Subject: SCARA robot arm for college workshops

Dear design office,

We equip the automation workshops of the state's technical colleges. Before we go to tender we need a design for a four-axis SCARA robot arm. Students will use it to pick, place, press in pins and turn threaded fittings. We expect to take 600 a year.

It should reach 600 mm, carry 3 kg and lift through 150 mm. It must also work as close as 220 mm to its first axis, and sweep 220° at full reach. We need 400°/s at the first joint, 500°/s at the second, 800 mm/s of lift and 600°/s of tool rotation. With full load, the two arm joints must be at speed within 0.4 s. The tool must press with 400 N for a second, turn with 12 N m, and return to within ±0.05 mm.

Our benches have four M8 threads on 250 x 200 mm, and two 6 mm pins, 10 mm high and 210 mm apart, across the middle of that pattern. The foot may cover 320 x 260 mm, with plugs behind it. The guard leaves 800 mm above the bench. Two people lift the arm in, so 35 kg is the limit. Grippers fit ISO 9409-1-31.5-4-M5, and need eight signal lines and two 4 mm air hoses on the outer arm.

A separate cabinet on 230 V drives it, with at most 1 kW of motors. Protection is IP40, indoors. The tool must not sink when power fails, but staff must be able to free it. Positions must survive a six-week holiday, and the electrics in the base must be serviceable with the robot bolted down. Since a tender binds us for years, the motors must be trade sizes.

You build small machines, with castings and mouldings of your own. We know that your mould tools open in one straight pull, and that your assembly line doesn't solder.

Regards,
Equipment Procurement, Technical Colleges

The designer's answer:

**What pressing at full reach demands**

Two cases size the arm. The first is the lift's full thrust at 600 mm, which tilts both joints. The second is starting each joint with 3 kg at full stretch. I estimate 3.4 kg m² about the shoulder and 0.83 about the elbow.
- Shoulder: 400°/s in 0.4 s is 17.5 rad/s², so 59 N m.
- Elbow: 500°/s in 0.4 s is 21.8 rad/s², so 18 N m.

**Links and joints**

1. *Links of 260 and 340 mm.* Equal links of 300 mm would reach too. But the outer arm holds the elbow motor, the cable loop, two 80 mm motor plates and the nut housing in one row. A 300 mm link would cut the 43 mm between lift plate and housing to 3 mm, which is just what the plate needs to slacken its belt. At the elbow's 145° limit the tool still comes in to 196 mm.

2. *Each joint motor sits on its own axis.* An elbow motor in the base, with belts through the inner arm, would take 1.35 kg off the elbow. That saves only 1.35 × 0.26² = 0.09 kg m² of 3.4, and adds a belt's stretch to a ±0.05 mm arm. Both joints use a 400 W, 60 mm servo and a 50:1 strain-wave unit.

3. *The bearings choose the reducers.* I limit the lift to 400 N. Pulling up is the worst case, as the arm's weight adds to it.
   - Shoulder: 400 N × 0.6 m = 240 N m, plus about 53 from the arm's weight, is 293 N m. A size 25 unit bears 156, so it takes size 32, which bears 313.
   - Elbow: 136 + 18 = 154 N m, which size 25 just bears if the estimated weight is right.
   - Current limits give 7 A × 0.454 N m/A × 50 × 0.75 = 119 N m at the shoulder and, with 4 A, 68 N m at the elbow. The gears bear 216 and 98 repeatedly.

4. *Hardened rings under the output screws.* Eight M10 screws at 37 kN each hold the inner arm to the shoulder. Bare heads would press the casting with 37,000 / 106 mm² = 349 MPa, and it yields at 165. A 4.5 mm ring of hardened C45 spreads this to about 103 MPa. The elbow's eight M8 screws get the same treatment.

**One shaft that lifts and turns**

5. *A combined ball screw and spline, 16 mm across.* A slide that carries the roll motor and gearhead would lift another 1 kg. Here one nut turns for lift and the other for roll, and both motors stay on the chassis. Turning the shaft also moves it one lead a turn, so the controller makes the lift motor cancel that.

6. *Lift: 100 W servo, 24:30 belt, 16 mm lead.* Through this belt, a 10 mm lead would need 800 / 10 × 60 × 1.25 = 6,000 rpm from a 5,000 rpm motor. With 16 mm, 900 mm/s takes 4,220 rpm. The peak is 3.11 A × 128.5 N/A = 400 N.

7. *Roll: 100 W servo, 10:1 gearhead, 18:54 belt.* The belt alone would give 2.6 N m at 3.3 A. With the gearhead, 1.5 A would give 11.8 N m, just short of the 12 asked. So the limit is 1.6 A, which gives 12.6 N m, and the belt pulls with 12.6 / 0.043 = 293 N.

8. *A standing hood is the lower stop.* The shaft's collar lands on the nut plate's hood, through a rubber buffer, and never on the turning nut. With the shaft 65 mm below its top position, only about 32 mm of it stands above the cover, so further down the collar sinks into a moulded well. The well ends 0.7 mm above the hood and keeps the belt room closed.

**Getting wires past two joints**

9. *A conduit over the arm.* Motor shafts and wave generators fill both joint axes, so nothing can pass through them. A 28.5 mm conduit rises behind the shoulder and enters the outer arm's roof through a free swivel. Below it the bundle hangs in a 420 mm loop. At most 165° of turn gives 393° a metre, where the cables bear 560.

10. *A steel neck guards the conduit.* With both joints folded far to one side, the chassis would hit the conduit. The steel base fitting reaches 12 mm above the chassis' underside and stops it first.

11. *Two panels.* The rear panel carries the sockets, encoder board and lithium cell. The roof panel repeats the user socket and air unions, and holds the brake button.

**Making 600 a year**

- Base, inner arm, chassis: sand-cast A356-T6, with 1° of draft outside and 2.5 mm of stock on machined faces.
- Cover, cone: ABS, moulded in one pull. The cover's side holes are drilled, so its tool needs no slides.
- Adapters, nut housing, nut plate, nut pulleys: 6061-T6, turned, then milled or drilled.
- Posts, tool flange, clamp cap, collar, stop pin, base fitting: turned steel.
- Panels, caps, motor plates, brackets: laser-cut, and bent where needed.
- Shoulder pads, elbow bumper: TPU, cut from strip and rod.
- Bought: servos, reducers, gearhead, screw-spline set, motor pulleys, belts, seals, swivel, sockets.

**Assembly and service**

1. Build both joint drives on the bench. Lower the shoulder drive into the base, plug in its motor's two leads and close the underside.
2. Press the stop pin into the inner arm on the bench, so that the shoulder bearing takes none of the force. Bolt the arm on.
3. Fit the elbow drive and its reducer to the chassis. Bolt the chassis on from below.
4. Fit spline nut, housing, posts and bracket legs, then both belt drives.
5. Lower the shaft with its ball nut. Run the full stroke to centre the housing, then tighten it and tension the lift belt.
6. Fit collar, cone, tool flange and roof panel. Stick the foam strip under the cover's roof. Plug the harness, which ends only in plugs, lugs and hose ends, and slide the cover over it.
7. Wire the rest of the base from behind, with the rear panel lying on the bench. Service goes the same way, with the robot bolted down.

**Against the brief**

The model that follows doesn't yet have the roll brake, the slot for a bench pin and the full-speed buffers asked for below. It can't be released without them.

- Reach 600 mm, stroke 150 mm, payload 3 kg: met, with 260 + 340 mm, 65 + 85 mm, and 30 N of the 135 that the lift gives without end.
- Close work at 220 mm: met in front and at the sides, 196 mm. Behind, the pedestal's corners, the plugs and the barred corner named below take some of that room. Sweep of 220°: met, 256°.
- Speeds: met, with 480°/s, 576°/s, 900 mm/s and 696°/s. The fastest motor turns at 4,800 rpm.
- At speed within 0.4 s: met by calculation for one joint at a time, 119 N m against 59 and 68 against 18. To be tested for both together: started the same way at full stretch, the elbow adds about 35 N m at the shoulder, which makes 94 of 119. The rest is for the motor's own inertia, for which a limit of 98 N m would leave almost nothing. In turn the shoulder adds 35 × 17.5 / 21.8 = 28 N m to the elbow's 18, which makes 46 of 68.
- Press 400 N: not shown, as 3.11 A gives 400 N only at an assumed 90% efficiency, with nothing in hand. The limit must be set by measured thrust; if the motor's 3.3 A fall short, the belt needs a higher ratio. Turn 12 N m: not shown either, 12.6 N m on the same assumption. The roll's peak limit of 1.6 A is still to be set by measuring 12 N m at the tool, and the belt must be checked for 293 N, and widened if it can't bear that.
- ±0.05 mm: to be tested.
- Bench pattern: met, four 9 mm holes on 250 x 200 mm. Pins: not shown; the two 6 mm holes are 210 mm apart, but both are round, so one must become a slot to take up errors in spacing. Foot: met, 282 x 234 mm.
- 800 mm of height: met. Even drawn up into a narrow loop, the 585 mm conduit stays under 715 mm.
- 35 kg: met by estimate, 28 to 29.5 kg; to be weighed.
- Tool face, eight lines, two hoses: met, with four M5 on 31.5 mm, a nine-pole socket and two 4 mm unions.
- 1 kW of motors: met, 2 × 400 + 2 × 100 W. 230 V supply: to be tested with the cabinet, which isn't part of this design.
- IP40: to be tested. The gap between roof and roof panel is 1 mm, which would leave no margin. A foam strip 6 mm wide closes it, between the roof's opening and the panel's 9 mm hole over the earth screw. The well's gap of 0.7 mm needs a height tolerance under 0.3 mm on the cover. The cone is open by 9 mm round the shaft, so the spline nut and its bearing must keep the 1 mm probe out there.
- Tool holds without power: missed. The lift brake needs only 0.07 N m for shaft and payload. But the roll drive has no brake, so only gearhead friction stops the shaft from unscrewing itself, and with hands below that isn't enough. The roll servo must get a brake too, which makes it 28 mm longer. It would then end 1 mm above the roof panel's underside, so the room for it and the brake's wiring have to be worked out. Freeing the tool by hand: met by calculation. A button that worked through the controller would fail during a power cut, and after an emergency stop, which cuts the brake's supply. So the cabinet gets a 24 V battery of 1.2 Ah and a relay outside the stop circuit, and the button frees the lift brake without the controller while someone holds the tool. At 0.3 A the battery lasts about 1.2 / 0.3 = 4 hours. The same relay must free the roll's brake once it is there.
- Positions over six weeks: met, 1,000 h × 0.2 mA = 0.2 Ah of about 2.4 in an AA-size lithium cell. All other hours without power drain it too, so it must be changed yearly.
- Service with the robot bolted down: met for wiring, sockets, board and cell, from behind. A new shoulder motor needs the arm taken off. Trade-size motors: met, 60 and 40 mm servos.
- 600 a year: the processes suit it. One-pull moulds: met. No soldering on the line: met if the panels' sockets and button come with their leads on.

Weak spots, all still open:
- The elbow bearing has 2 N m in hand at 400 N, so the lift's current limit must stay locked. Without losses, 3.11 A would pull with 444 N, which makes 169 N m here and 320 at the shoulder, too much for both. Thrust and arm weight must be measured before release, and stronger bearings chosen if the limits are passed.
- Pads and bumper cushion the drives' peak torque, but not a runaway at the motors' full 5,000 rpm (600°/s at the shoulder, ½ × 3.4 × 10.5² = 187 J). The controller must brake first. But it may be what fails, so both joints need buffers that catch the arm at full speed, to be worked out and tested. They may cost some sweep, but must leave the 220° and the close work at 220 mm.
- The corner behind the steel neck is lost to the work area, and the controller must bar it. Whether the colleges can spare it is still to be asked. The conduit bends most tightly near there, so its flexing life is to be tested.

design.py (build123d, millimetres) builds the pieces and their assembly, and ends with product, the parts list, where each made piece names the folder of its shop programs. Its other words: bodies: what moves as one, the first standing still; joins: how the copies of a body hold; joints: a tree, each at 0 in the pose drawn; couples: gears, screws, belts and cables; order: each copy with the way it comes from, and how far; show: about six seconds of the product at work; stands: false if it is held, hung or bolted down; mounted: what a wall, door or bench holds; carries: the load of its use; yearly: how many are made in a year; spec: the ratings, loads, sizes and flows of such a product; drives: what moves each axis; tools: tool points with their payload; unit: two parts of one bought reducer or screw; harnesses: wires and cables with their ends, holds and runs, cut to length. Part 1 of 4:

FILE: design.py
"""Four-axis SCARA robot: 600 mm reach, 150 mm stroke, 3 kg payload.

Sizes are given in the arm's frame: x from the shoulder axis to the tool, z up from the table.
"""

import functools
import math
from typing import NamedTuple

from build123d import *


class Holes(NamedTuple):
    """A pattern of like holes that go into the face on a plane."""

    plane: Plane
    points: list
    d: float
    depth: float
    thread: float = 0  # length of thread; 0 is a plain hole
    through: bool = False
    sink: float = 0  # diameter of a 90 degree countersink


class Servo(NamedTuple):
    frame: float
    length: float
    flange: float
    pilot: float
    circle: float
    hole: float
    shaft: float
    shaft_length: float


class Reducer(NamedTuple):
    flange: float
    flange_thick: float
    body: float
    height: float
    pilot: float
    circle: float
    bolts: int
    thread: float
    cup: float
    output: float
    output_circle: float
    output_thread: float
    bore: float
    ring: float  # bore of the O-ring on the output face


def top(z, x=0):
    return Plane((x, 0, z), x_dir=(1, 0, 0), z_dir=(0, 0, 1))


def bottom(z, x=0):
    return Plane((x, 0, z), x_dir=(1, 0, 0), z_dir=(0, 0, -1))


def polar(radius, angle):
    return radius * math.cos(math.radians(angle)), radius * math.sin(math.radians(angle))


def circle_of(diameter, count, start=0):
    return [polar(diameter / 2, start + 360 * k / count) for k in range(count)]


def grid(xs, ys):
    return [(x, y) for y in ys for x in xs]


def both(value):
    return -value, value


def lean(height, angle):
    return height * math.tan(math.radians(angle))


# ---------------------------------------------------------------- shop standards
PITCH = {2: 0.4, 3: 0.5, 4: 0.7, 5: 0.8, 6: 1, 8: 1.25, 10: 1.5, 32: 1.5}
CLEAR = {2: 2.4, 3: 3.4, 4: 4.5, 5: 5.5, 6: 6.6, 8: 9, 10: 11}
CAP_HEAD = {3: (5.5, 2.5), 4: (7, 3), 5: (8.5, 4), 6: (10, 5), 8: (13, 6), 10: (16, 8)}  # ISO 4762 head and key
SUNK_HEAD = {3: (6.72, 2), 4: (8.96, 2.5)}  # ISO 10642 head and key
DRILL_POINT = 140
PLAY, SPIGOT_PLAY = 0.03, 0.08  # comes off each pilot and shaft, and off the large spigots
LEAD_IN, EDGE_BREAK = 0.5, 0.3  # the castings' open milled edges are broken, which isn't drawn
DRAFT = 1  # of cast outsides
POCKET_DRAFT = 1.5
STOCK = 2.5  # on cast faces that are machined
CAST_FILLET = 3
MARK_WIDTH, MARK_DEPTH, MARK_LENGTH = 2, 1.5, 8  # zero marks of shoulder and elbow
CORD, GLAND_WIDTH, GLAND_DEPTH = 1.5, 2.2, 1.15  # O-rings and their seats

# ---------------------------------------------------------------- axes
INNER_LINK, OUTER_LINK = 260, 340
SHOULDER_RANGE, SHOULDER_STOP = 128, 130
ELBOW_RANGE, ELBOW_STOP = 145, 145.1  # the bumper is met at the stop, and is squeezed by 1.2 before the chassis meets the shoulder boss
LIFT_UP, LIFT_DOWN, OVERTRAVEL = 65, 85, 4
ROLL_RANGE = 360
REDUCTION, GEARHEAD_RATIO, LEAD = 50, 10, 16

# ---------------------------------------------------------------- bought drives
JOINT_SERVO = Servo(frame=60, length=118, flange=7, pilot=50, circle=70, hole=5.5, shaft=14, shaft_length=30)
ROLL_SERVO = Servo(frame=40, length=80, flange=6, pilot=30, circle=46, hole=4.5, shaft=8, shaft_length=25)
LIFT_SERVO = ROLL_SERVO._replace(length=108)
SERVO_PILOT, SHAFT_FLAT, ENCODER_CAP = 2.5, 0.5, 24
SOCKET_BLOCK, SOCKET_LENGTH = 11.6, 14
# The units are chosen by their bearings: weight and the lift's peak thrust tilt the shoulder with 293 N m and the elbow with 154.
SIZE_32 = Reducer(flange=138, flange_thick=12, body=113, height=45, pilot=90, circle=125, bolts=12, thread=6, cup=82, output=80,
                  output_circle=55, output_thread=10, bore=26, ring=32)
SIZE_25 = Reducer(flange=107, flange_thick=10, body=86, height=36, pilot=67, circle=96, bolts=8, thread=5, cup=63, output=60,
                  output_circle=42, output_thread=8, bore=20, ring=24)
REDUCER_PILOT, OUTPUT_PROUD, OUTPUT_RECESS, OUTPUT_BOLTS = 3, 3, 2, 8
WAVE_HUB, WAVE_SCREW_Z, WAVE_WEB = 26, 2.5, 3
DOWEL, DOWEL_LENGTH, DOWEL_INSET = 4, 10, 4.5
DOWEL_SLOT, DOWEL_SLOT_DEPTH = 5, 6  # radial in the arm: the pilot centres it, and the dowel only clocks it
GEARHEAD_D, GEARHEAD_LENGTH, GEARHEAD_CIRCLE, GEARHEAD_SHAFT, GEARHEAD_SPLIT = 48, 58, 40, 10, 26
GEARHEAD_SCREW_Z = -40

# ---------------------------------------------------------------- base
FOOT_LENGTH, FOOT_WIDTH, FOOT_CORNER, FOOT_X = 282, 234, 15, -47
FOOT_UNDER, FOOT_TOP = 4, 19
FOOT_PAD = (30, 25)
FOOT_PATTERN = (250, 200)
PEDESTAL_R, PEDESTAL_BACK, PEDESTAL_CORNER, PEDESTAL_EDGE = 88, 182, 6, 5
DECK, WEDGE_TOP, DECK_MARK = 204, 213, 10
ROOM_R, ROOM_BACK, ROOM_CORNER, CEILING = 81, 174, 12, 186
SEAT_D, SEAT_Z, DECK_BORE = 142, 201, 88  # the drive is sunk in the deck, which leaves room for the pressure ring under the shoulder cap
CONDUIT_X, FITTING_THREAD = -147, 32
PAD_LENGTH, PAD_HEIGHT, PAD_PROUD, PAD_ALONG = 28, 8, 6, 138
PAD_THICK, PAD_SEAT, PAD_CORNER = 12, 2.5, 2  # half of the pad lies in a pocket, with its screw heads behind the wedge's flank
SIDE_PLATE, SIDE_PLATE_CORNER, SIDE_PLATE_THICK, SIDE_PLATE_GAP = (84, 62), 3, 2, 0.6
SIDE_SEAT = Plane((-78, -84.8, 84), x_dir=(1, 0, 0), z_dir=(0, -1, 0))
REAR_SEAT = Plane((-177.5, 0, 108), x_dir=(0, -1, 0), z_dir=(-1, 0, 0))
REAR_PANEL, REAR_WINDOW, REAR_THICK, REAR_CORNER = (144, 164), (116, 136), 3, 9
EARTH_LAND = Plane((-122, 49, 126), x_dir=(0, 0, 1), z_dir=(-1, 0, 0))  # milled through the rear window, and masked when the base is painted
EARTH_BAR, EARTH_PITCH, EARTH_WIRES, LAND_CUTTER = (90, 12, 8), 11, 6, 16
GUSSET_X, GUSSET_THICK, GUSSET_EDGE, GUSSET_FOOT = -118, 16, 40, 76  # between deck and side wall; it carries the earth bar
FLOOR_R, FLOOR_BACK, FLOOR_THICK = 91, 184, 1.5  # bottom cover

# ---------------------------------------------------------------- motor adapters
ADAPTER_HEIGHT = 20
SHOULDER_ADAPTER_D, SHOULDER_ADAPTER_FLANGE = SIZE_32.flange, 9
ELBOW_ADAPTER_D, ELBOW_ADAPTER_FLANGE, ELBOW_ADAPTER_CIRCLE = 109.5, 8, 102
ELBOW_ADAPTER_GAP = 0.1  # the elbow's reducer bears on the chassis, and the adapter only centres it
SEAL_D, SEAL_WIDTH, SEAL_Z, ADAPTER_THROAT, HUB_ROOM = 28, 7, -13, 22, 40

# ---------------------------------------------------------------- inner arm, heights from its underside
ARM_Z = 207
SHOULDER_R, SHOULDER_HEIGHT, ELBOW_R, ELBOW_HEIGHT = 82.5, 78, 66, 65
BEAM_HEIGHT, BEAM_EDGE, BEAM_INSET = 54, 5, 0.2
ARM_WALL, ARM_RIB = 8, 7
SHOULDER_ROOM_R, SHOULDER_ROOM_EDGE, SHOULDER_WELL_R, SHOULDER_WEB = 75, 20, 66, 12
ELBOW_ROOM_R, ELBOW_WELL_R, ELBOW_WEB = 57, 51, 15
PRESSURE_RING, PRESSURE_RIM = 4.5, 2.5  # hardened ring under each reducer's output screws: its thickness, and how far it stands out round their heads
SHOULDER_CAP_D, SHOULDER_CAP_RECESS, CAP_THICK, CAP_GAP = 152, 2.5, 3, 0.3
ELBOW_CAP_D = 124
BUMPER_D, BUMPER_HEIGHT, BUMPER_EYE, BUMPER_EYE_Z = 18, 26, 8, 12
BUMPER_PIN, BUMPER_GRIP, BUMPER_SEAT, BUMPER_BOSS, BUMPER_BORE, PIN_PRESS, PIN_FLAT = 10, 23, 27, 26, 9.8, 0.04, 1.5

# ---------------------------------------------------------------- outer arm, from the elbow axis and the chassis' underside
CHASSIS_Z, CHASSIS_R, CHASSIS_HEIGHT = 273, 65, 40
LIP_R, LIP_INNER_R, LIP_TOP, LIP_END_PLAY = 61.6, 56.8, 52, 0.5
TRAY_R, TRAY_Z, HOUSING_Z, ELBOW_BORE, ELBOW_SEAT_D = 55.3, 15, 13, 84, 110
TRAY_POCKETS, TRAY_POCKET_WIDTH, TRAY_POCKET_Z = ((72, 165), (173, 278)), 54, 7
COVER_HEIGHT, COVER_RIDGE, COVER_SLOPE, COVER_EDGE, COVER_WALL = 185, 167, 15, 6, 3
COVER_DRAFT = 0.8
WELL_D, WELL_GAP, WELL_EDGE = 34.5, 0.7, 2  # the collar sinks in a well that reaches down to the nut plate's hood
COVER_SCREWS_X, COVER_SCREWS_Z = (6, 38, 189, 334), 6
OPENING, OPENING_X, OPENING_CORNER = (136, 64), 44, 12
ROOF_SEAL_WIDTH, ROOF_SEAL_INSET = 6, 1  # foam strip round the opening, and how far it stands back from the edge
CONE_TOP_D, CONE_TIP_D, CONE_HEIGHT, CONE_EDGE = 78, 60, 36, 3
CONE_RIM_D, CONE_RIM = 45, 2
CONE_WALL, CONE_FLANGE_D, CONE_HOLE = 2.5, 116, 34
CONE_GATE_Y = 56.5  # a flat on the flange keeps the gate's vestige off the chassis

# ---------------------------------------------------------------- screw-spline set 1616 and what sits on its shaft
SHAFT_D, SHAFT_BORE, SHAFT_LENGTH = 16, 11, 320
TOOL_Z = 158
FLANGE_D, FLANGE_DISC, FLANGE_HUB, FLANGE_HEIGHT, FLANGE_STEP = 40, 6.5, 28, 22, 11.5
FLANGE_FLUTE, FLANGE_FLAT = 6, 13  # room in the hub for the tool's screws and pin
FLANGE_FLOOR, FLANGE_CENTRE, FLANGE_SCREW_Z, SHAFT_END_FLAT = 6, 12, 12, (1, 6)
TOOL_CIRCLE, TOOL_THREAD, TOOL_PIN, TOOL_RECESS, TOOL_RECESS_DEPTH = 31.5, 5, 5, 20, 4  # ISO 9409-1-31.5-4-M5
CLAMP_GAP, CLAMP_SCREW_X, CLAMP_SEAT, CLAMP_SPOT = 0.8, 11, 4.5, 6
CLAMP_CAP_HEIGHT = 10
COLLAR_D, COLLAR_HEIGHT, COLLAR_SLIT, COLLAR_SCREW_X = 32, 8, 1, 11.5
SNAP_WIRE, SNAP_GAP, SNAP_DEPTH, SNAP_PLAY = 1.6, 3, 2, 0.1  # DIN 7993 A16 ring that backs the collar, sunk in its top
BUFFER_D, BUFFER_THICK = 30, 3
NUT_RING, NUT_RING_HEIGHT, NUT_FLANGE, NUT_FLANGE_THICK, NUT_CIRCLE = 48, 21, 64, 6, 56
NUT_NOSE, NUT_NOSE_LENGTH = 36, 10
SPLINE_NUT_LENGTH, SPLINE_NUT_CIRCLE, SCREW_NUT_LENGTH, SCREW_NUT_CIRCLE = 50, 30, 40, 25
SPLINE_BALL, SPLINE_TRACK = 2.4, 17
HOUSING_D, HOUSING_BORE, HOUSING_HEIGHT, HOUSING_CIRCLE = 110, 92, 60, 100
HOUSING_PLAY = 0.2  # the shaft lines the housing up before its screws are tightened
WINDOW_SILL, WINDOW_X, PILLAR_HALF = 9, -8, 17
NUT_PLATE_THICK, NUT_PLATE_SPIGOT, NUT_PLATE_HOLE = 10, 2, 17
HOOD_D, HOOD_STEP, HOOD_TOP_D, HOOD_ROOF, HOOD_GAP = 78, 24, 57, 4, 1  # the nut plate's hood over the ball nut

# ---------------------------------------------------------------- belt stages, HTD 5M
BELT_PITCH, BELT_WIDTH, BELT_BACK, PITCH_LINE = 5, 12, 1.7, 0.57
TOOTH_WIDTH, TOOTH_HEIGHT, GROOVE_DEPTH, GROOVE_FLARE, GROOVE_EDGE = 3.05, 2.06, 2.16, 7, 0.45  # the gaps are cut to the belt's tooth, without backlash
ROLL_TEETH, ROLL_BELT = (18, 54), 615
LIFT_TEETH, LIFT_BELT = (24, 30), 400
PULLEY_FACE, PULLEY_RECESS, PULLEY_BORE = 14, 4, 17.5
LIFT_HUB_D, LIFT_HUB = 41, 4
PINION_HUB_D, PINION_HUB, PINION_FLANGE, PINION_GAP = 22, 7, 1.5, 0.5
PLATE_THICK, PLATE_FRONT, PLATE_BACK, PLATE_WIDTH, PLATE_TAB, PLATE_PILOT = 4, 34, 46, 96, 24, 30.2
POST_D, POST_FLATS, POST_STUD, POST_STUD_LENGTH, POST_X, POST_Y = 12, 10, 6, 9, 22, 40
POST_FLAT_Z, POST_FLAT_WIDTH, POST_NECK, POST_NECK_LENGTH = 8, 8, 4.6, 2
SLOT_TRAVEL, TENSION_DROP, TENSION_SCREW = 6, 17, 25
SLOT_WASHER_D, SLOT_WASHER = 9, 0.8  # ISO 10673 washer, captive on each screw that bears on a slot

# ---------------------------------------------------------------- conduit, panels and electrics
CONDUIT_D, CONDUIT_LENGTH = 28.5, 585  # corrugated polyamide conduit, size AD 28.5
CONDUIT_SAG = 12  # degrees by which it has bent off the elbow fitting's axis within the cup
CONDUIT_BORE, FITTING_BORE, FITTING_CUP, FITTING_RIB, FITTING_RIB_DEPTH = 21, 24, 18, 1, 12
FITTING_D, FITTING_FLANGE_D, FITTING_FLANGE, FITTING_HEIGHT = 38, 56, 5, 40
GRIP_D, GRIP_Z, GRIP_FLUTE, GRIP_FLUTES, GRIP_FLUTE_CIRCLE = 42, 22, 4, 12, 44
GUARD_D, GUARD_OVERLAP = 35, 12  # the base fitting's neck stands behind the shoulder boss, so far above the chassis' underside
GUARD_STUB, GUARD_RELIEF_D, GUARD_RELIEF = 24, 29.7, 3  # its thread in the base
GUARD_CUP, GUARD_SLOT, GUARD_SLOT_DROP = 21, 2, 15  # its cup for the conduit, and the clip's two slots, which lie under the chassis
CLIP_WIRE, CLIP_SPAN, CLIP_BEND, CLIP_KNEE, CLIP_HOOK, CLIP_HOOK_ANGLE = 1.6, 25, 8, 14.5, 4, 30
FITTING_X, FITTING_RISE, FITTING_ANGLE, FITTING_NOSE = 26, 20, 45, 41
KNUCKLE_D, THROAT_D, BARREL_D, BARREL_LENGTH, SLEEVE_D, SLEEVE_LENGTH, SLEEVE_SEAM = 33, 29, 32, 9, 34, 20, 1.5
CLIP_SLOT, CLIP_SLOT_DEPTH = 4, 2.2
FITTING_STUB, LOCKNUT_AF, LOCKNUT_HEIGHT = 11, 38, 6
PANEL_FROM, PANEL_TO, PANEL_WIDTH, PANEL_THICK, PANEL_GAP = -36, 120, 108, 4, 1
LEG_X, LEG_WIDTH, LEG_THICK, LEG_FLANGE, LEG_SCREW_INSET, LEG_SCREW_PITCH = 74, 44, 3, 26, 17, 24
TIE_THICK, TIE_WIDTH, TIE_BACK, TIE_KNEE, TIE_BLADE, TIE_SLOPE, TIE_DROP, TIE_Z = 2, 24, 54, 31, 9, 55, 62, 54
TIE_NOTCH, TIE_SLOT, TIE_BRIDGE = (5, 5), (8, 3.5), 12
USER_TIE, LOOP_TIE, FRONT_TIE = (-10, 117), (-10, 145), (14, 172)  # across and up the bracket legs
TWIST_LOOP, DRIVER_HOLE = 420, 9  # free length of the bundle under the swivel; hole in the user panel over the chassis' earth screw
LUG, LOCK_WASHER = 0.8, 0.5  # ring terminal and serrated washer under each earth screw
CLINCH_HOLE, STANDOFF_D, STANDOFF_HEIGHT = 5.4, 4.2, 8
BOARD, BOARD_THICK, BOARD_AT, BOARD_PATTERN = (104, 40), 1.6, (0, -7), (94, 30)
BATTERY, BATTERY_AT, STRAP_WIDTH, STRAP_THICK, STRAP_SPAN = (18, 58, 18), (0, 40), 14, 1, 38
POWER_AT, POWER_CUTOUT, POWER_PATTERN, POWER_THREAD = (14, -47), (48, 35), (70, 32), 4  # size 6B bulkhead housing
DSUB = {9: (19.8, 25), 15: (28.2, 33.3)}  # D-sub cut-out length and screw pitch
DSUB_HEIGHT, DSUB_BACK = 11.4, 9
ENCODER_AT, REAR_USER_AT, REAR_AIR_AT = (44, 40), (-44, 40), ((-44, -57), (-44, -39))
ARM_USER_AT, ARM_AIR_AT, BUTTON_AT = (96, 0), ((72, -20), (72, 20)), (72, 0)
UNION_THREAD, UNION_PITCH, UNION_HEAD, UNION_LENGTH, UNION_NUT = 10, 1, 8, 14, 3


# ---------------------------------------------------------------- sizes that follow from those above
def pitch_radius(teeth):
    return teeth * BELT_PITCH / (2 * math.pi)


def tip_radius(teeth):
    return pitch_radius(teeth) - PITCH_LINE


def centre_distance(teeth, length):
    """Between the two pulleys of a taut belt."""
    small, large = map(pitch_radius, teeth)
    straight = (length - math.pi * (small + large)) / 4
    return straight + math.sqrt(straight**2 - (large - small) ** 2 / 2)


def wedge_face(side):
    """A flank of the base's wedge, at the middle of its pad: parallel to the arm at its stop."""
    angle = 90 - FLANK_ANGLE + SHOULDER_STOP
    (nx, ny), (ax, ay) = polar(1, angle), polar(1, angle - 90)
    off = SHOULDER_R - BEAM_INSET + PAD_PROUD
    origin = (off * nx + PAD_ALONG * ax, side * (off * ny + PAD_ALONG * ay), (DECK + WEDGE_TOP) / 2)
    return Plane(origin, x_dir=(ax, side * ay, 0), z_dir=(-nx, -side * ny, 0))


def side_face(side, y, z):
    return Plane((0, side * y, z), x_dir=(1, 0, 0), z_dir=(0, side, 0))


def output_points(size):
    return circle_of(size.output_circle, OUTPUT_BOLTS, 180 / OUTPUT_BOLTS)


def dowel_point(size):
    return [(size.output / 2 - DOWEL_INSET, 0)]


FLANK_ANGLE = math.degrees(math.asin((SHOULDER_R - ELBOW_R) / INNER_LINK))
SHOULDER_MOUNT_Z = SEAT_Z + SHOULDER_ADAPTER_FLANGE
ELBOW_MOUNT_Z = TRAY_Z + ELBOW_ADAPTER_FLANGE - ADAPTER_HEIGHT
SHOULDER_FACE = SHOULDER_MOUNT_Z + SIZE_32.height - ARM_Z
ELBOW_FACE = CHASSIS_Z + ELBOW_MOUNT_Z - SIZE_25.height - ARM_Z
BUMPER_X = round(INNER_LINK - (CHASSIS_R + BUMPER_D / 2) / math.sin(math.radians(ELBOW_STOP)), 1)
GUARD_HEIGHT = CHASSIS_Z + GUARD_OVERLAP - WEDGE_TOP
CLIP_Z = GUARD_HEIGHT - GUARD_SLOT_DROP
SHAFT_Z = TOOL_Z + FLANGE_FLOOR
COLLAR_Z = SHAFT_Z + SHAFT_LENGTH - COLLAR_HEIGHT
SPLINE_NOSE_Z = HOUSING_Z + NUT_FLANGE_THICK + NUT_NOSE_LENGTH
HOOD_Z = COLLAR_Z - BUFFER_THICK - LIFT_DOWN - OVERTRAVEL - CHASSIS_Z
SCREW_NOSE_Z = HOOD_Z - HOOD_ROOF - HOOD_GAP - SCREW_NUT_LENGTH
NUT_PLATE_Z = HOUSING_Z + HOUSING_HEIGHT
NUT_SEAT = SCREW_NOSE_Z + NUT_NOSE_LENGTH + NUT_FLANGE_THICK - NUT_PLATE_Z
HOOD_HEIGHT = HOOD_Z - NUT_PLATE_Z
ROLL_X = OUTER_LINK - centre_distance(ROLL_TEETH, ROLL_BELT)
LIFT_X = OUTER_LINK - centre_distance(LIFT_TEETH, LIFT_BELT)
ROLL_TEETH_TOP = SPLINE_NOSE_Z + PULLEY_FACE - PULLEY_RECESS
LIFT_TEETH_TOP = SCREW_NOSE_Z + PULLEY_RECESS - LIFT_HUB
ROLL_POST, LIFT_POST = (z + PINION_FLANGE + PINION_HUB + PINION_GAP - TRAY_Z for z in (ROLL_TEETH_TOP, LIFT_TEETH_TOP))
PANEL_Z = CHASSIS_HEIGHT + COVER_HEIGHT - COVER_WALL - PANEL_GAP - PANEL_THICK
LEG_HEIGHT = PANEL_Z - TRAY_Z
CLAMP_Z = FLANGE_HEIGHT - CLAMP_CAP_HEIGHT / 2
STRAP_RISE = BATTERY[2] + REAR_THICK - STANDOFF_HEIGHT

# ---------------------------------------------------------------- hole patterns
FOOT_POINTS = grid([FOOT_X + x for x in both(FOOT_PATTERN[0] / 2)], both(FOOT_PATTERN[1] / 2))
FOOT_HOLES = Holes(bottom(0), FOOT_POINTS, CLEAR[8], FOOT_TOP, through=True)
LOCATING_HOLES = Holes(bottom(FOOT_UNDER), grid([FOOT_X], both(105)), 6, 10)
FLOOR_TAPS = Holes(bottom(FOOT_UNDER), grid((-150, -75, 0), both(86)) + [polar(86, a) for a in both(30)], 3, 10, 8)
SHOULDER_POINTS = circle_of(SIZE_32.circle, SIZE_32.bolts)  # every third screw joins reducer and adapter; the others go on into the deck
DECK_TAPS = Holes(top(SEAT_Z), [point for k, point in enumerate(SHOULDER_POINTS) if k % 3], SIZE_32.thread, SEAT_Z - CEILING, SEAT_Z - CEILING, True)
TIE_POINTS = grid([7 - TIE_BACK], both(6))
BASE_TIE_TAPS = Holes(bottom(CEILING, CONDUIT_X), [(-x, y) for x, y in TIE_POINTS], 4, 10, 7.5)
EARTH_BAR_HOLES = Holes(top(EARTH_BAR[2]), grid(both((EARTH_WIRES + 1) * EARTH_PITCH / 2), [0]), CLEAR[4], EARTH_BAR[2], through=True)
EARTH_BAR_TAPS = Holes(top(EARTH_BAR[2]), [((k - (EARTH_WIRES - 1) / 2) * EARTH_PITCH, 0) for k in range(EARTH_WIRES)], 4, EARTH_BAR[2], EARTH_BAR[2], True)
BASE_EARTH_TAPS = Holes(EARTH_LAND, EARTH_BAR_HOLES.points, 4, 12.5, 12.5, True)
REAR_TAPS = Holes(REAR_SEAT, grid(both(65), (-64, 0, 64)), 4, 14, 11)
SIDE_TAPS = Holes(SIDE_SEAT, grid(both(38.5), both(27.5)), 2, 9, 7.5)
PAD_TAPS = [Holes(wedge_face(side).offset(PAD_PROUD - PAD_THICK), grid(both(9), [0]), 3, 9, 7) for side in both(1)]

SHOULDER_BOLTS = Holes(top(SHOULDER_FACE + SHOULDER_WEB), output_points(SIZE_32), CLEAR[SIZE_32.output_thread], SHOULDER_WEB, through=True)
ELBOW_BOLTS = Holes(bottom(ELBOW_FACE - ELBOW_WEB, INNER_LINK), output_points(SIZE_25), CLEAR[SIZE_25.output_thread], ELBOW_WEB, through=True)
SHOULDER_DOWEL = Holes(bottom(SHOULDER_FACE), dowel_point(SIZE_32), DOWEL, DOWEL_SLOT_DEPTH)
ELBOW_DOWEL = Holes(top(ELBOW_FACE, INNER_LINK), dowel_point(SIZE_25), DOWEL, DOWEL_SLOT_DEPTH)
SHOULDER_CAP_TAPS = Holes(top(SHOULDER_HEIGHT - SHOULDER_CAP_RECESS), circle_of(141, 4), 3, 9, 7)
ELBOW_CAP_TAPS = Holes(bottom(CAP_THICK, INNER_LINK), circle_of(111, 4, 45), 3, 9, 7)
BUMPER_HOLE = Holes(top(BEAM_HEIGHT), [(BUMPER_X, 0)], BUMPER_PIN, BUMPER_SEAT)
BUMPER_TAP = Holes(side_face(-1, BUMPER_PIN / 2 - PIN_FLAT, BUMPER_EYE_Z), [(0, 0)], 4, BUMPER_PIN - 1, BUMPER_PIN - 1, True)
BUMPER_EYE_HOLE = Holes(side_face(-1, BUMPER_D / 2, BUMPER_EYE_Z), [(0, 0)], BUMPER_EYE, BUMPER_D / 2 - 2, through=True)

ELBOW_FLOOR = TRAY_Z - ELBOW_MOUNT_Z
ELBOW_ADAPTER_TAPS = Holes(top(TRAY_Z), circle_of(ELBOW_ADAPTER_CIRCLE, 8, 22.5), 4, ELBOW_FLOOR, ELBOW_FLOOR, True)
ELBOW_REDUCER_TAPS = Holes(bottom(ELBOW_MOUNT_Z), circle_of(SIZE_25.circle, SIZE_25.bolts), SIZE_25.thread, ELBOW_FLOOR, ELBOW_FLOOR, True)
POST_POINTS = grid(both(POST_X), both(POST_Y))
ROLL_POST_TAPS, LIFT_POST_TAPS = (Holes(top(TRAY_Z, x), POST_POINTS, POST_STUD, 12.5, 10.6) for x in (ROLL_X, LIFT_X))
LEG_TAPS = Holes(top(TRAY_Z, LEG_X), grid(both(LEG_SCREW_PITCH / 2), both(PANEL_WIDTH / 2 - LEG_SCREW_INSET)), 5, 12.5, 10.3)
CHASSIS_EARTH_TAP = Holes(top(TRAY_Z), [(42, 45)], 4, 10.5, 8.2)  # on the milled tray, which is masked there
HOUSING_POINTS = [polar(HOUSING_CIRCLE / 2, a) for a in (30, 90, 168, 192, 270, 330)]
NOSE_FLOOR = HOUSING_Z - CONE_WALL
HOUSING_TAPS = Holes(top(HOUSING_Z, OUTER_LINK), HOUSING_POINTS, 5, NOSE_FLOOR, NOSE_FLOOR, True)
SPLINE_TAPS = Holes(top(HOUSING_Z, OUTER_LINK), circle_of(NUT_CIRCLE, 6), 4, NOSE_FLOOR, NOSE_FLOOR, True)
CONE_TAPS = Holes(bottom(CONE_WALL, OUTER_LINK), circle_of(102, 6), 4, NOSE_FLOOR, NOSE_FLOOR, True)
ACCESSORY_TAPS = Holes(bottom(0), grid([82], both(57)) + grid((273, 287), both(49)), 4, 12, 9.5)  # plugged by screws
LIP_TAPS = [Holes(side_face(side, LIP_R, CHASSIS_HEIGHT + COVER_SCREWS_Z), grid(COVER_SCREWS_X, [0]), 3, 8, 6.5) for side in both(1)]
COVER_HOLES = [Holes(side_face(side, CHASSIS_R, COVER_SCREWS_Z), grid(COVER_SCREWS_X, [0]), CLEAR[3], 5) for side in both(1)]

MOTOR_TAPS = Holes(bottom(-ADAPTER_HEIGHT), circle_of(JOINT_SERVO.circle, 4, 45), 5, 13, 10.5)  # 60 mm servo flange
ROTOR_TAP = Holes(top(JOINT_SERVO.shaft_length), [(0, 0)], 5, 12, 10)
SHOULDER_REDUCER_TAPS = Holes(top(0), SHOULDER_POINTS[::3], SIZE_32.thread, SHOULDER_ADAPTER_FLANGE, SHOULDER_ADAPTER_FLANGE, True)
SHOULDER_ADAPTER_HOLES = Holes(top(0), DECK_TAPS.points, CLEAR[SIZE_32.thread], SHOULDER_ADAPTER_FLANGE, through=True)
ELBOW_ADAPTER_HOLES = Holes(bottom(-ADAPTER_HEIGHT), ELBOW_ADAPTER_TAPS.points, CLEAR[4], ELBOW_ADAPTER_FLANGE, through=True)
HOUSING_HOLES = Holes(top(HOUSING_HEIGHT), HOUSING_POINTS, CLEAR[5], HOUSING_HEIGHT, through=True)
NUT_PLATE_HOLES = Holes(top(NUT_PLATE_THICK), HOUSING_POINTS, CLEAR[5], NUT_PLATE_THICK, through=True)
NUT_PLATE_TAPS = Holes(bottom(NUT_SEAT), SPLINE_TAPS.points, 4, 12, 9.5)
ROLL_PULLEY_WEB, LIFT_PULLEY_WEB = PULLEY_FACE - PULLEY_RECESS, PULLEY_FACE + LIFT_HUB - PULLEY_RECESS
ROLL_PULLEY_HOLES = Holes(top(ROLL_PULLEY_WEB), circle_of(SPLINE_NUT_CIRCLE, 6), CLEAR[4], ROLL_PULLEY_WEB, through=True)
LIFT_PULLEY_HOLES = Holes(top(LIFT_PULLEY_WEB), circle_of(SCREW_NUT_CIRCLE, 6), CLEAR[4], LIFT_PULLEY_WEB, through=True)
PLATE_MOTOR_TAPS = Holes(top(PLATE_THICK), circle_of(ROLL_SERVO.circle, 4, 45), 4, PLATE_THICK, PLATE_THICK, True)  # 40 mm servo flange
PLATE_GEARHEAD_HOLES = Holes(bottom(0), circle_of(GEARHEAD_CIRCLE, 4), CLEAR[4], PLATE_THICK, through=True)
TENSION_TAPS = Holes(Plane((-PLATE_BACK, 0, PLATE_THICK - TENSION_DROP), x_dir=(0, 1, 0), z_dir=(-1, 0, 0)),
                     grid(both(POST_Y), [0]), 4, PLATE_THICK, PLATE_THICK, True)
GEARHEAD_TAPS = Holes(top(0), PLATE_GEARHEAD_HOLES.points, 4, 9, 8)
GEARHEAD_MOTOR_TAPS = Holes(bottom(-GEARHEAD_LENGTH), PLATE_MOTOR_TAPS.points, 4, 9, 8)
TOOL_TAPS = Holes(bottom(0), circle_of(TOOL_CIRCLE, 4, 45), TOOL_THREAD, FLANGE_DISC, FLANGE_DISC, True)
TOOL_PIN_HOLE = Holes(bottom(0), [(0, TOOL_CIRCLE / 2)], TOOL_PIN, FLANGE_DISC, through=True)
CLAMP_TAPS = Holes(side_face(-1, 0, CLAMP_Z), grid(both(CLAMP_SCREW_X), [0]), 3, 13, 11)
FLANGE_SET_TAP = Holes(side_face(1, FLANGE_HUB / 2, FLANGE_SCREW_Z), [(0, 0)], 4, 7, 7, True)  # onto the shaft's flat
CLAMP_CAP_HOLES = Holes(side_face(-1, CLAMP_SEAT, CLAMP_CAP_HEIGHT / 2), CLAMP_TAPS.points, CLEAR[3], CLAMP_SEAT - CLAMP_GAP, through=True)
COLLAR_TAP = Holes(side_face(-1, CLAMP_SEAT, COLLAR_HEIGHT / 2), [(COLLAR_SCREW_X, 0)], 3, 20, 18)
COLLAR_HOLE = COLLAR_TAP._replace(d=CLEAR[3], depth=CLAMP_SEAT - COLLAR_SLIT / 4, thread=0)
PANEL_HOLES = Holes(top(PANEL_THICK, LEG_X), LEG_TAPS.points, CLEAR[4], PANEL_THICK, through=True, sink=SUNK_HEAD[4][0])
PANEL_JACK_TAPS = Holes(top(PANEL_THICK), grid([ARM_USER_AT[0]], both(DSUB[9][1] / 2)), 3, PANEL_THICK, PANEL_THICK, True)
REAR_JACK_TAPS = Holes(top(REAR_THICK), [(x, y + dy) for (x, y), poles in ((ENCODER_AT, 15), (REAR_USER_AT, 9)) for dy in both(DSUB[poles][1] / 2)],
                       3, REAR_THICK, REAR_THICK, True)
POWER_POINTS = grid(both(POWER_PATTERN[0] / 2), both(POWER_PATTERN[1] / 2))
POWER_TAPS = Holes(top(REAR_THICK), [(POWER_AT[0] + x, POWER_AT[1] + y) for x, y in POWER_POINTS], POWER_THREAD, REAR_THICK, REAR_THICK, True)
BOARD_POINTS = grid(both(BOARD_PATTERN[0] / 2), both(BOARD_PATTERN[1] / 2))
STRAP_POINTS = grid(both(STRAP_SPAN / 2), [0])
BOARD_STANDOFFS = [(BOARD_AT[0] + x, BOARD_AT[1] + y) for x, y in BOARD_POINTS]
STRAP_STANDOFFS = grid([BATTERY_AT[0]], [BATTERY_AT[1] + y for y in both(STRAP_SPAN / 2)])


def cap_holes(taps):
    return Holes(top(CAP_THICK), taps.points, CLEAR[3], CAP_THICK, through=True, sink=SUNK_HEAD[3][0])


def post_tap(height):
    return Holes(top(height), [(0, 0)], 4, 12, 9)


def output_taps(size):
    return Holes(top(size.height), output_points(size), size.output_thread, 1.7 * size.output_thread, 1.65 * size.output_thread)


def nose_taps(circle):
    return Holes(top(0), circle_of(circle, 6), 4, 8, 7.5)


# Middle lines of the bent sheet pieces, as (x, z) corners.
PLATE_LINE = [(PLATE_FRONT, PLATE_THICK / 2), (PLATE_THICK / 2 - PLATE_BACK, PLATE_THICK / 2), (PLATE_THICK / 2 - PLATE_BACK, PLATE_THICK - PLATE_TAB)]
LEG_LINE = [(LEG_FLANGE, LEG_THICK / 2), (LEG_THICK / 2, LEG_THICK / 2), (LEG_THICK / 2, LEG_HEIGHT - LEG_THICK / 2), (LEG_FLANGE, LEG_HEIGHT - LEG_THICK / 2)]
TIE_LINE = [(-TIE_BACK, -TIE_THICK / 2), (-TIE_KNEE, -TIE_THICK / 2), (-TIE_BLADE, -TIE_THICK / 2 - lean(TIE_KNEE - TIE_BLADE, TIE_SLOPE)), (-TIE_BLADE, -TIE_DROP)]
STRAP_HALF = [(BATTERY[0] / 2 + 1.5 * STRAP_THICK, STRAP_RISE + STRAP_THICK / 2), (BATTERY[0] / 2 + 1.5 * STRAP_THICK, STRAP_THICK / 2), (STRAP_SPAN / 2 + 6, STRAP_THICK / 2)]
STRAP_LINE = [(-x, z) for x, z in reversed(STRAP_HALF)] + STRAP_HALF


# ================================================================ features that several pieces share
STANDING = (Align.CENTER, Align.CENTER, Align.MIN)


def turned(profile):
    """The solid that an (r, z) outline sweeps about z."""
    with BuildPart(mode=Mode.PRIVATE) as body:
        with BuildSketch(Plane.XZ):
            Polygon(*profile, align=None)
        revolve(axis=Axis.Z)
    return body.part


def disc(diameter, z0, z1, x=0, mode=Mode.ADD):
    with Locations((x, 0, min(z0, z1))):
        Cylinder(diameter / 2, abs(z1 - z0), align=STANDING, mode=mode)


def bore(diameter, z0, z1, x=0):
    disc(diameter, z0, z1, x, Mode.SUBTRACT)


def drafted(radius, z0, z1, angle, x=0, edge=0.0):
    """A round boss or pocket that narrows from z0 to z1, where its edge is rounded."""
    with BuildPart(mode=Mode.PRIVATE) as body:
        with Locations((top if z1 > z0 else bottom)(z0, x)):
            Cone(radius, radius - lean(abs(z1 - z0), angle), abs(z1 - z0), align=STANDING)
        if edge:
            fillet(body.edges().filter_by_position(Axis.Z, z1 - 0.01, z1 + 0.01), edge)
    return body.part


def root_fillet(radius, z, way, x=0):
    """The fillet round a boss that rises from a face at z, upward if way is 1."""
    with BuildPart(mode=Mode.PRIVATE) as ring:
        with BuildSketch(Plane.XZ):
            with Locations((x + radius + CAST_FILLET / 2 - 1, z + way * CAST_FILLET / 2)):
                Rectangle(CAST_FILLET + 2, CAST_FILLET)
            pierce([(x + radius + CAST_FILLET, z + way * CAST_FILLET)], 2 * CAST_FILLET)
        revolve(axis=Axis((x, 0, 0), (0, 0, 1)))
    return ring.part


def lead_in(diameter, plane):
    """Chamfers the mouth of a bore."""
    with Locations(plane.offset(-LEAD_IN)):
        Cone(diameter / 2, diameter / 2 + LEAD_IN, LEAD_IN, align=STANDING, mode=Mode.SUBTRACT)


def drill(*patterns):
    """Cuts hole patterns: threads at their major diameter, blind holes with the drill's point."""
    for holes in patterns:
        r = holes.d / 2
        core = r - PITCH[holes.d] / 2 if 0 < holes.thread < holes.depth else r
        profile = [(0, 0), (holes.sink / 2, 0), (r, r - holes.sink / 2)] if holes.sink else [(0, 0), (r, 0)]
        if core < r:
            profile += [(r, -holes.thread), (core, -holes.thread)]
        point = 0 if holes.through else lean(core, 90 - DRILL_POINT / 2)
        tool = turned(profile + [(core, -holes.depth), (0, -holes.depth - point)])
        with Locations(*places(holes)):
            add(tool, mode=Mode.SUBTRACT)


def places(holes, grip=0.0):
    """Where the screws of a pattern bear, with so much between head and tapped face."""
    return [holes.plane.location * Pos(x, y, grip) for x, y in holes.points]


def pierce(points, diameter):
    with Locations(*points):
        Circle(diameter / 2, mode=Mode.SUBTRACT)


def d_outline(radius, back, corner):
    """Round toward +x, square behind."""
    with BuildSketch(mode=Mode.PRIVATE) as outline:
        with BuildLine():
            ThreePointArc((0, -radius), (radius, 0), (0, radius))
            FilletPolyline((0, radius), (-back, radius), (-back, -radius), (0, -radius), radius=corner)
        make_face()
    return outline.sketch


def link_outline(length, r0, r1):
    """Two circles and their common tangents."""
    angle = math.degrees(math.acos((r0 - r1) / length))
    (x0, y0), (x1, y1) = polar(r0, angle), polar(r1, angle)
    with BuildSketch(mode=Mode.PRIVATE) as outline:
        with BuildLine():
            ThreePointArc((x0, y0), (-r0, 0), (x0, -y0))
            Line((x0, -y0), (length + x1, -y1))
            ThreePointArc((length + x1, -y1), (length + r1, 0), (length + x1, y1))
            Line((length + x1, y1), (x0, y0))
        make_face()
    return outline.sketch


def tapered(outline, z0, z1, angle, edge=0.0):
    """An outline drawn from z0 to z1 with draft, and rounded at z1."""
    plane = (top if z1 > z0 else bottom)(z0)
    with BuildPart(mode=Mode.PRIVATE) as body:
        extrude(Pos(0, 0, z0) * outline, abs(z1 - z0), dir=plane.z_dir)
        draft([face for face in body.faces() if face.bounding_box().size.Z > 0.1], plane, angle)
        if edge:
            fillet(body.edges().filter_by_position(Axis.Z, z1 - 0.01, z1 + 0.01), edge)
    return body.part


def zero_mark(x, radius, z0, z1, depth=MARK_DEPTH):
    """A notch in a round flank, on the -y side."""
    with BuildSketch(top(min(z0, z1), x), mode=Mode.PRIVATE) as notch:
        with Locations((0, -radius)):
            SlotOverall(2 * depth, MARK_WIDTH, rotation=90)
    extrude(notch.sketch, abs(z1 - z0), mode=Mode.SUBTRACT)


def bent_strip(line, thickness, width):
    """Sheet bent along a middle line in the XZ plane, with an inside radius of one thickness."""
    with BuildPart(mode=Mode.PRIVATE) as strip:
        with BuildLine(Plane.XZ) as middle:
            FilletPolyline(*line, radius=1.5 * thickness)
        with BuildSketch(Plane((line[0][0], 0, line[0][1]), x_dir=(0, 1, 0), z_dir=(1, 0, 0))):
            Rectangle(width, thickness)
        sweep(path=middle.wire())
    return strip.part


def groove_side(teeth):
    """One side of the tooth gap on +x: where its root's arc, its flank and its tip's arc end."""
    tip, root = tip_radius(teeth), TOOTH_WIDTH / 2
    along, across = Vector(polar(1, GROOVE_FLARE)), Vector(polar(1, GROOVE_FLARE + 90))
    start = Vector(tip - GROOVE_DEPTH + root, 0) + across * root
    beside = start + across * GROOVE_EDGE
    flank = along * (math.sqrt((tip - GROOVE_EDGE) ** 2 - beside.dot(across) ** 2) - beside.dot(along))
    return [(point.X, point.Y) for point in (start, start + flank, (beside + flank).normalized() * tip)]


def grooves(teeth, phase=0.0):
    """The tooth gaps of an HTD 5M pulley: round root, flared flanks and rounded tips."""
    tip, (root, flank, land) = tip_radius(teeth), groove_side(teeth)
    with BuildSketch(mode=Mode.PRIVATE) as gap:
        with BuildLine():
            Line(root, flank)
            RadiusArc(flank, land, -GROOVE_EDGE)
            Line(land, (tip + GROOVE_DEPTH, 0))
            mirror(about=Plane.XZ)
            ThreePointArc(root, (tip - GROOVE_DEPTH, 0), (root[0], -root[1]))
        make_face()
    with BuildSketch(mode=Mode.PRIVATE) as gaps:
        with PolarLocations(0, teeth, phase):
            add(gap.sketch)
    return gaps.sketch


# ================================================================ base
def wedge_outline(stock=0.0):
    """The plan of the wedge behind the shoulder, drawn on past the pedestal."""
    face = wedge_face(1).offset(stock)
    apex = face.origin - face.x_dir * (face.origin.Y / face.x_dir.Y)
    far = face.origin + face.x_dir * 60
    return [(apex.X, 0), (far.X, far.Y), (far.X, -far.Y)]


def base_room():
    """The pedestal's hollow, less the gusset, with all its corners rounded."""
    with BuildSketch(mode=Mode.PRIVATE) as gusset:
        with Locations((GUSSET_X, GUSSET_EDGE)):
            Rectangle(GUSSET_THICK, ROOM_R, align=(Align.CENTER, Align.MIN))
    with BuildPart(mode=Mode.PRIVATE) as room:
        add(tapered(d_outline(ROOM_R, ROOM_BACK, ROOM_CORNER), FOOT_UNDER, CEILING, POCKET_DRAFT))
        add(tapered(gusset.sketch, CEILING, GUSSET_FOOT, DRAFT), mode=Mode.SUBTRACT)
        fillet(room.edges(Select.LAST) + room.edges().group_by(Axis.Z)[-1], CAST_FILLET)
    return room.part


LAND_TOP = REAR_SEAT.origin.Z + REAR_WINDOW[1] / 2 - REAR_CORNER - EARTH_LAND.origin.Z
LAND_PATH = [(GUSSET_FOOT - EARTH_LAND.origin.Z - LAND_CUTTER, 0), (LAND_TOP, 0)]
LAND_PATH += [(x, -LAND_CUTTER / 2) for x, _ in reversed(LAND_PATH)]


@functools.cache
def base_casting():
    pedestal = d_outline(PEDESTAL_R, PEDESTAL_BACK, PEDESTAL_CORNER)
    with BuildSketch() as foot:
        with Locations((FOOT_X, 0)):
            RectangleRounded(FOOT_LENGTH, FOOT_WIDTH, FOOT_CORNER)
    with BuildSketch() as pads:
        add(foot.sketch)
        with Locations((FOOT_X, 0)):
            Rectangle(FOOT_LENGTH - 2 * FOOT_PAD[0], FOOT_WIDTH, mode=Mode.SUBTRACT)
            Rectangle(FOOT_LENGTH, FOOT_WIDTH - 2 * FOOT_PAD[1], mode=Mode.SUBTRACT)
    with BuildPart() as wedge:
        with BuildSketch(top(CEILING)):
            Polygon(*wedge_outline(STOCK), align=None)
        extrude(amount=WEDGE_TOP + STOCK - CEILING, taper=DRAFT)
        add(tapered(pedestal, FOOT_TOP, WEDGE_TOP + STOCK, DRAFT), mode=Mode.INTERSECT)
    with BuildPart() as casting:
        add(tapered(foot.sketch, FOOT_UNDER, FOOT_TOP, DRAFT))
        add(tapered(pedestal, FOOT_TOP, DECK, DRAFT, PEDESTAL_EDGE))
        foot_top = casting.faces().filter_by(Plane.XY).filter_by_position(Axis.Z, FOOT_TOP - 0.1, FOOT_TOP + 0.1)[0]
        fillet(foot_top.inner_wires()[0].edges(), CAST_FILLET)
        for pad in pads.faces():
            add(tapered(pad, FOOT_UNDER, -STOCK, DRAFT))
        add(wedge.part)
        add(base_room(), mode=Mode.SUBTRACT)
        add(drafted(DECK_BORE / 2 - STOCK, CEILING, DECK, POCKET_DRAFT), mode=Mode.SUBTRACT)
    return casting.part

def make_base():
    with BuildPart() as base:
        add(base_casting())
        # pads, drive seat and wedge
        split(bisect_by=top(0))
        split(bisect_by=bottom(WEDGE_TOP))
        bore(SEAT_D, SEAT_Z, DECK)
        with BuildSketch(top(DECK)):
            Polygon(*wedge_outline(2 * STOCK), align=None)
            Polygon(*wedge_outline(), align=None, mode=Mode.SUBTRACT)
        extrude(amount=WEDGE_TOP - DECK, mode=Mode.SUBTRACT)
        for flank in map(wedge_face, both(1)):
            with BuildSketch(Plane((flank.origin.X, flank.origin.Y, DECK), x_dir=flank.x_dir, z_dir=(0, 0, 1))):
                RectangleRounded(PAD_LENGTH + 2 * PAD_CORNER, 2 * (PAD_THICK - PAD_PROUD), PAD_CORNER)
            extrude(amount=WEDGE_TOP - DECK, mode=Mode.SUBTRACT)
        bore(DECK_BORE, CEILING, SEAT_Z)
        lead_in(DECK_BORE, top(SEAT_Z))
        bore(FITTING_THREAD, CEILING, WEDGE_TOP, CONDUIT_X)  # M32 x 1.5
        zero_mark(0, PEDESTAL_R, DECK - MARK_LENGTH / 2, DECK, depth=DECK_MARK)
        # seat of the side plate
        with BuildSketch(SIDE_SEAT):
            RectangleRounded(*(size + 2 * SIDE_PLATE_GAP for size in SIDE_PLATE), SIDE_PLATE_CORNER + SIDE_PLATE_GAP)
        extrude(amount=2 * STOCK, mode=Mode.SUBTRACT)
        # seat and window of the rear panel
        with BuildSketch(REAR_SEAT):
            RectangleRounded(REAR_PANEL[0] + 1, REAR_PANEL[1] + 1, REAR_CORNER)
        extrude(amount=2 * STOCK, mode=Mode.SUBTRACT)
        with BuildSketch(REAR_SEAT):
            RectangleRounded(*REAR_WINDOW, REAR_CORNER)
        extrude(amount=-REAR_TAPS.thread, mode=Mode.SUBTRACT)
        # bare land of the earth bar
        with BuildSketch(EARTH_LAND):
            Polygon(*LAND_PATH[::-1], align=None)
            offset(amount=LAND_CUTTER / 2)
        extrude(amount=3 * STOCK, mode=Mode.SUBTRACT)
        drill(FOOT_HOLES, LOCATING_HOLES, FLOOR_TAPS, DECK_TAPS, BASE_TIE_TAPS, BASE_EARTH_TAPS, REAR_TAPS, SIDE_TAPS, *PAD_TAPS)
    return base.part


def make_side_plate():
    with BuildPart() as plate:
        with BuildSketch():
            RectangleRounded(*SIDE_PLATE, SIDE_PLATE_CORNER)
            pierce(SIDE_TAPS.points, CLEAR[2])
        extrude(amount=SIDE_PLATE_THICK)
    return plate.part


PAD_HOLES = Holes(top(PAD_SEAT), PAD_TAPS[0].points, CLEAR[3], PAD_SEAT, through=True)


def make_shoulder_pad():
    with BuildPart() as pad:
        Box(PAD_LENGTH, PAD_HEIGHT, PAD_THICK, align=STANDING)
        with Locations(*places(PAD_HOLES)):
            Cylinder(CLAMP_SPOT / 2, PAD_THICK, align=STANDING, mode=Mode.SUBTRACT)
        drill(PAD_HOLES)
    return pad.part


def make_bottom_cover():
    with BuildPart() as cover:
        with BuildSketch():
            add(d_outline(FLOOR_R, FLOOR_BACK, PEDESTAL_CORNER))
            pierce(FLOOR_TAPS.points, CLEAR[3])
        extrude(amount=FLOOR_THICK)
    return cover.part


def rear_panel_blank():
    with BuildSketch(mode=Mode.PRIVATE) as blank:
        RectangleRounded(*REAR_PANEL, REAR_CORNER)
        pierce(REAR_TAPS.points, CLEAR[4])
        pierce(BOARD_STANDOFFS + STRAP_STANDOFFS, STANDOFF_D)
        pierce(REAR_AIR_AT, UNION_THREAD + 0.3)
        with Locations(POWER_AT):
            RectangleRounded(*POWER_CUTOUT, 2, mode=Mode.SUBTRACT)
        for at, poles in ((ENCODER_AT, 15), (REAR_USER_AT, 9)):
            with Locations(at):
                RectangleRounded(DSUB_HEIGHT, DSUB[poles][0], 2, mode=Mode.SUBTRACT)
    return blank.sketch


def make_rear_panel():
    with BuildPart() as panel:
        extrude(rear_panel_blank(), REAR_THICK)
        drill(REAR_JACK_TAPS, POWER_TAPS)
    return panel.part


def make_encoder_board():
    with BuildPart() as board:
        with BuildSketch():
            Rectangle(*BOARD)
            pierce(BOARD_POINTS, 3.2)
        extrude(amount=BOARD_THICK)
    return board.part


def make_earth_bar():  # one screw for each earth wire
    with BuildPart() as bar:
        Box(*EARTH_BAR, align=STANDING)
        drill(EARTH_BAR_HOLES, EARTH_BAR_TAPS)
    return bar.part


def make_battery_strap():
    with BuildPart() as strap:
        add(bent_strip(STRAP_LINE, STRAP_THICK, STRAP_WIDTH))
        drill(Holes(top(STRAP_THICK), STRAP_POINTS, CLEAR[3], STRAP_THICK, through=True))
    return strap.part


def make_tie_bracket():  # the bundle runs along z
    with BuildPart() as bracket:
        add(bent_strip(TIE_LINE, TIE_THICK, TIE_WIDTH))
        drill(Holes(top(0), TIE_POINTS, CLEAR[4], TIE_THICK, through=True))
        with Locations(*[(-TIE_BLADE, y, -TIE_Z) for y in both(TIE_WIDTH / 2)]):
            Box(2 * TIE_THICK, 2 * TIE_NOTCH[0], TIE_NOTCH[1], mode=Mode.SUBTRACT)
    return bracket.part


# ================================================================ motor adapters: z = 0 is the reducer's face
def adapter_bore(size, gap=0.0):
    """From the reducer's face to the motor's: O-ring seat, pilot, room for the hub, seal seat, motor pilot."""
    pilot, seal, motor = size.pilot / 2, SEAL_D / 2, JOINT_SERVO.pilot / 2
    pilot_floor, seal_mouth, motor_floor = -REDUCER_PILOT - 0.5, SEAL_Z + SEAL_WIDTH, SERVO_PILOT + 0.5 - ADAPTER_HEIGHT
    front = [(pilot + GLAND_WIDTH, -gap), (pilot + GLAND_WIDTH, -GLAND_DEPTH), (pilot, -GLAND_DEPTH), (pilot, pilot_floor),
             (HUB_ROOM / 2, pilot_floor), (HUB_ROOM / 2, seal_mouth), (seal + LEAD_IN, seal_mouth), (seal, seal_mouth - 2 * LEAD_IN),
             (seal, SEAL_Z), (ADAPTER_THROAT / 2, SEAL_Z)]
    back = [(ADAPTER_THROAT / 2, motor_floor), (motor, motor_floor), (motor, LEAD_IN - ADAPTER_HEIGHT), (motor + LEAD_IN, -ADAPTER_HEIGHT)]
    return front, back


def stepped(*steps):
    """The outside of stacked (diameter, z0, z1) steps, with both ends chamfered."""
    line = [point for d, z0, z1 in steps for point in ((d / 2, z0), (d / 2, z1))]
    (r0, z0), (r1, z1) = line[0], line[-1]
    return [(r0 - LEAD_IN, z0), (r0, z0 + LEAD_IN), *line[1:-1], (r1, z1 - LEAD_IN), (r1 - LEAD_IN, z1)]


SHOULDER_ADAPTER_OUTSIDE = stepped((DECK_BORE - SPIGOT_PLAY, -ADAPTER_HEIGHT, -SHOULDER_ADAPTER_FLANGE), (SHOULDER_ADAPTER_D, -SHOULDER_ADAPTER_FLANGE, 0))
ELBOW_ADAPTER_OUTSIDE = stepped((ELBOW_ADAPTER_D, -ADAPTER_HEIGHT, ELBOW_ADAPTER_FLANGE - ADAPTER_HEIGHT), (ELBOW_BORE - SPIGOT_PLAY, ELBOW_ADAPTER_FLANGE - ADAPTER_HEIGHT, -ELBOW_ADAPTER_GAP))


def make_shoulder_adapter():
    front, back = adapter_bore(SIZE_32)
    with BuildPart() as adapter:
        add(turned(SHOULDER_ADAPTER_OUTSIDE + front + back))
        drill(MOTOR_TAPS, SHOULDER_REDUCER_TAPS, SHOULDER_ADAPTER_HOLES)
    return adapter.part


def make_elbow_adapter():
    front, back = adapter_bore(SIZE_25, ELBOW_ADAPTER_GAP)
    with BuildPart() as adapter:
        add(turned(ELBOW_ADAPTER_OUTSIDE + front + back))
        drill(MOTOR_TAPS, ELBOW_ADAPTER_HOLES)
    return adapter.part


# ================================================================ inner arm
def ring_width(size):
    return CAP_HEAD[size.output_thread][0] + 2 * PRESSURE_RIM


def head_seat(size):
    """Diameter of the milled recess that takes the pressure ring."""
    return size.output_circle + ring_width(size) + 2 * CAP_GAP


def ring_seat(size):
    return size.ring + 2 * CORD


def arm_bays():  # either side of the middle rib
    with BuildSketch(mode=Mode.PRIVATE) as bays:
        add(link_outline(INNER_LINK, SHOULDER_R - ARM_WALL, ELBOW_R - ARM_WALL))
        Circle(SHOULDER_ROOM_R + ARM_RIB, mode=Mode.SUBTRACT)
        with Locations((INNER_LINK, 0)):
            Circle(ELBOW_ROOM_R + ARM_RIB, mode=Mode.SUBTRACT)
        Rectangle(2 * INNER_LINK, ARM_RIB, mode=Mode.SUBTRACT)
        pierce(BUMPER_HOLE.points, BUMPER_BOSS)
        fillet(bays.vertices(), 2 * CAST_FILLET)
    return bays.faces()
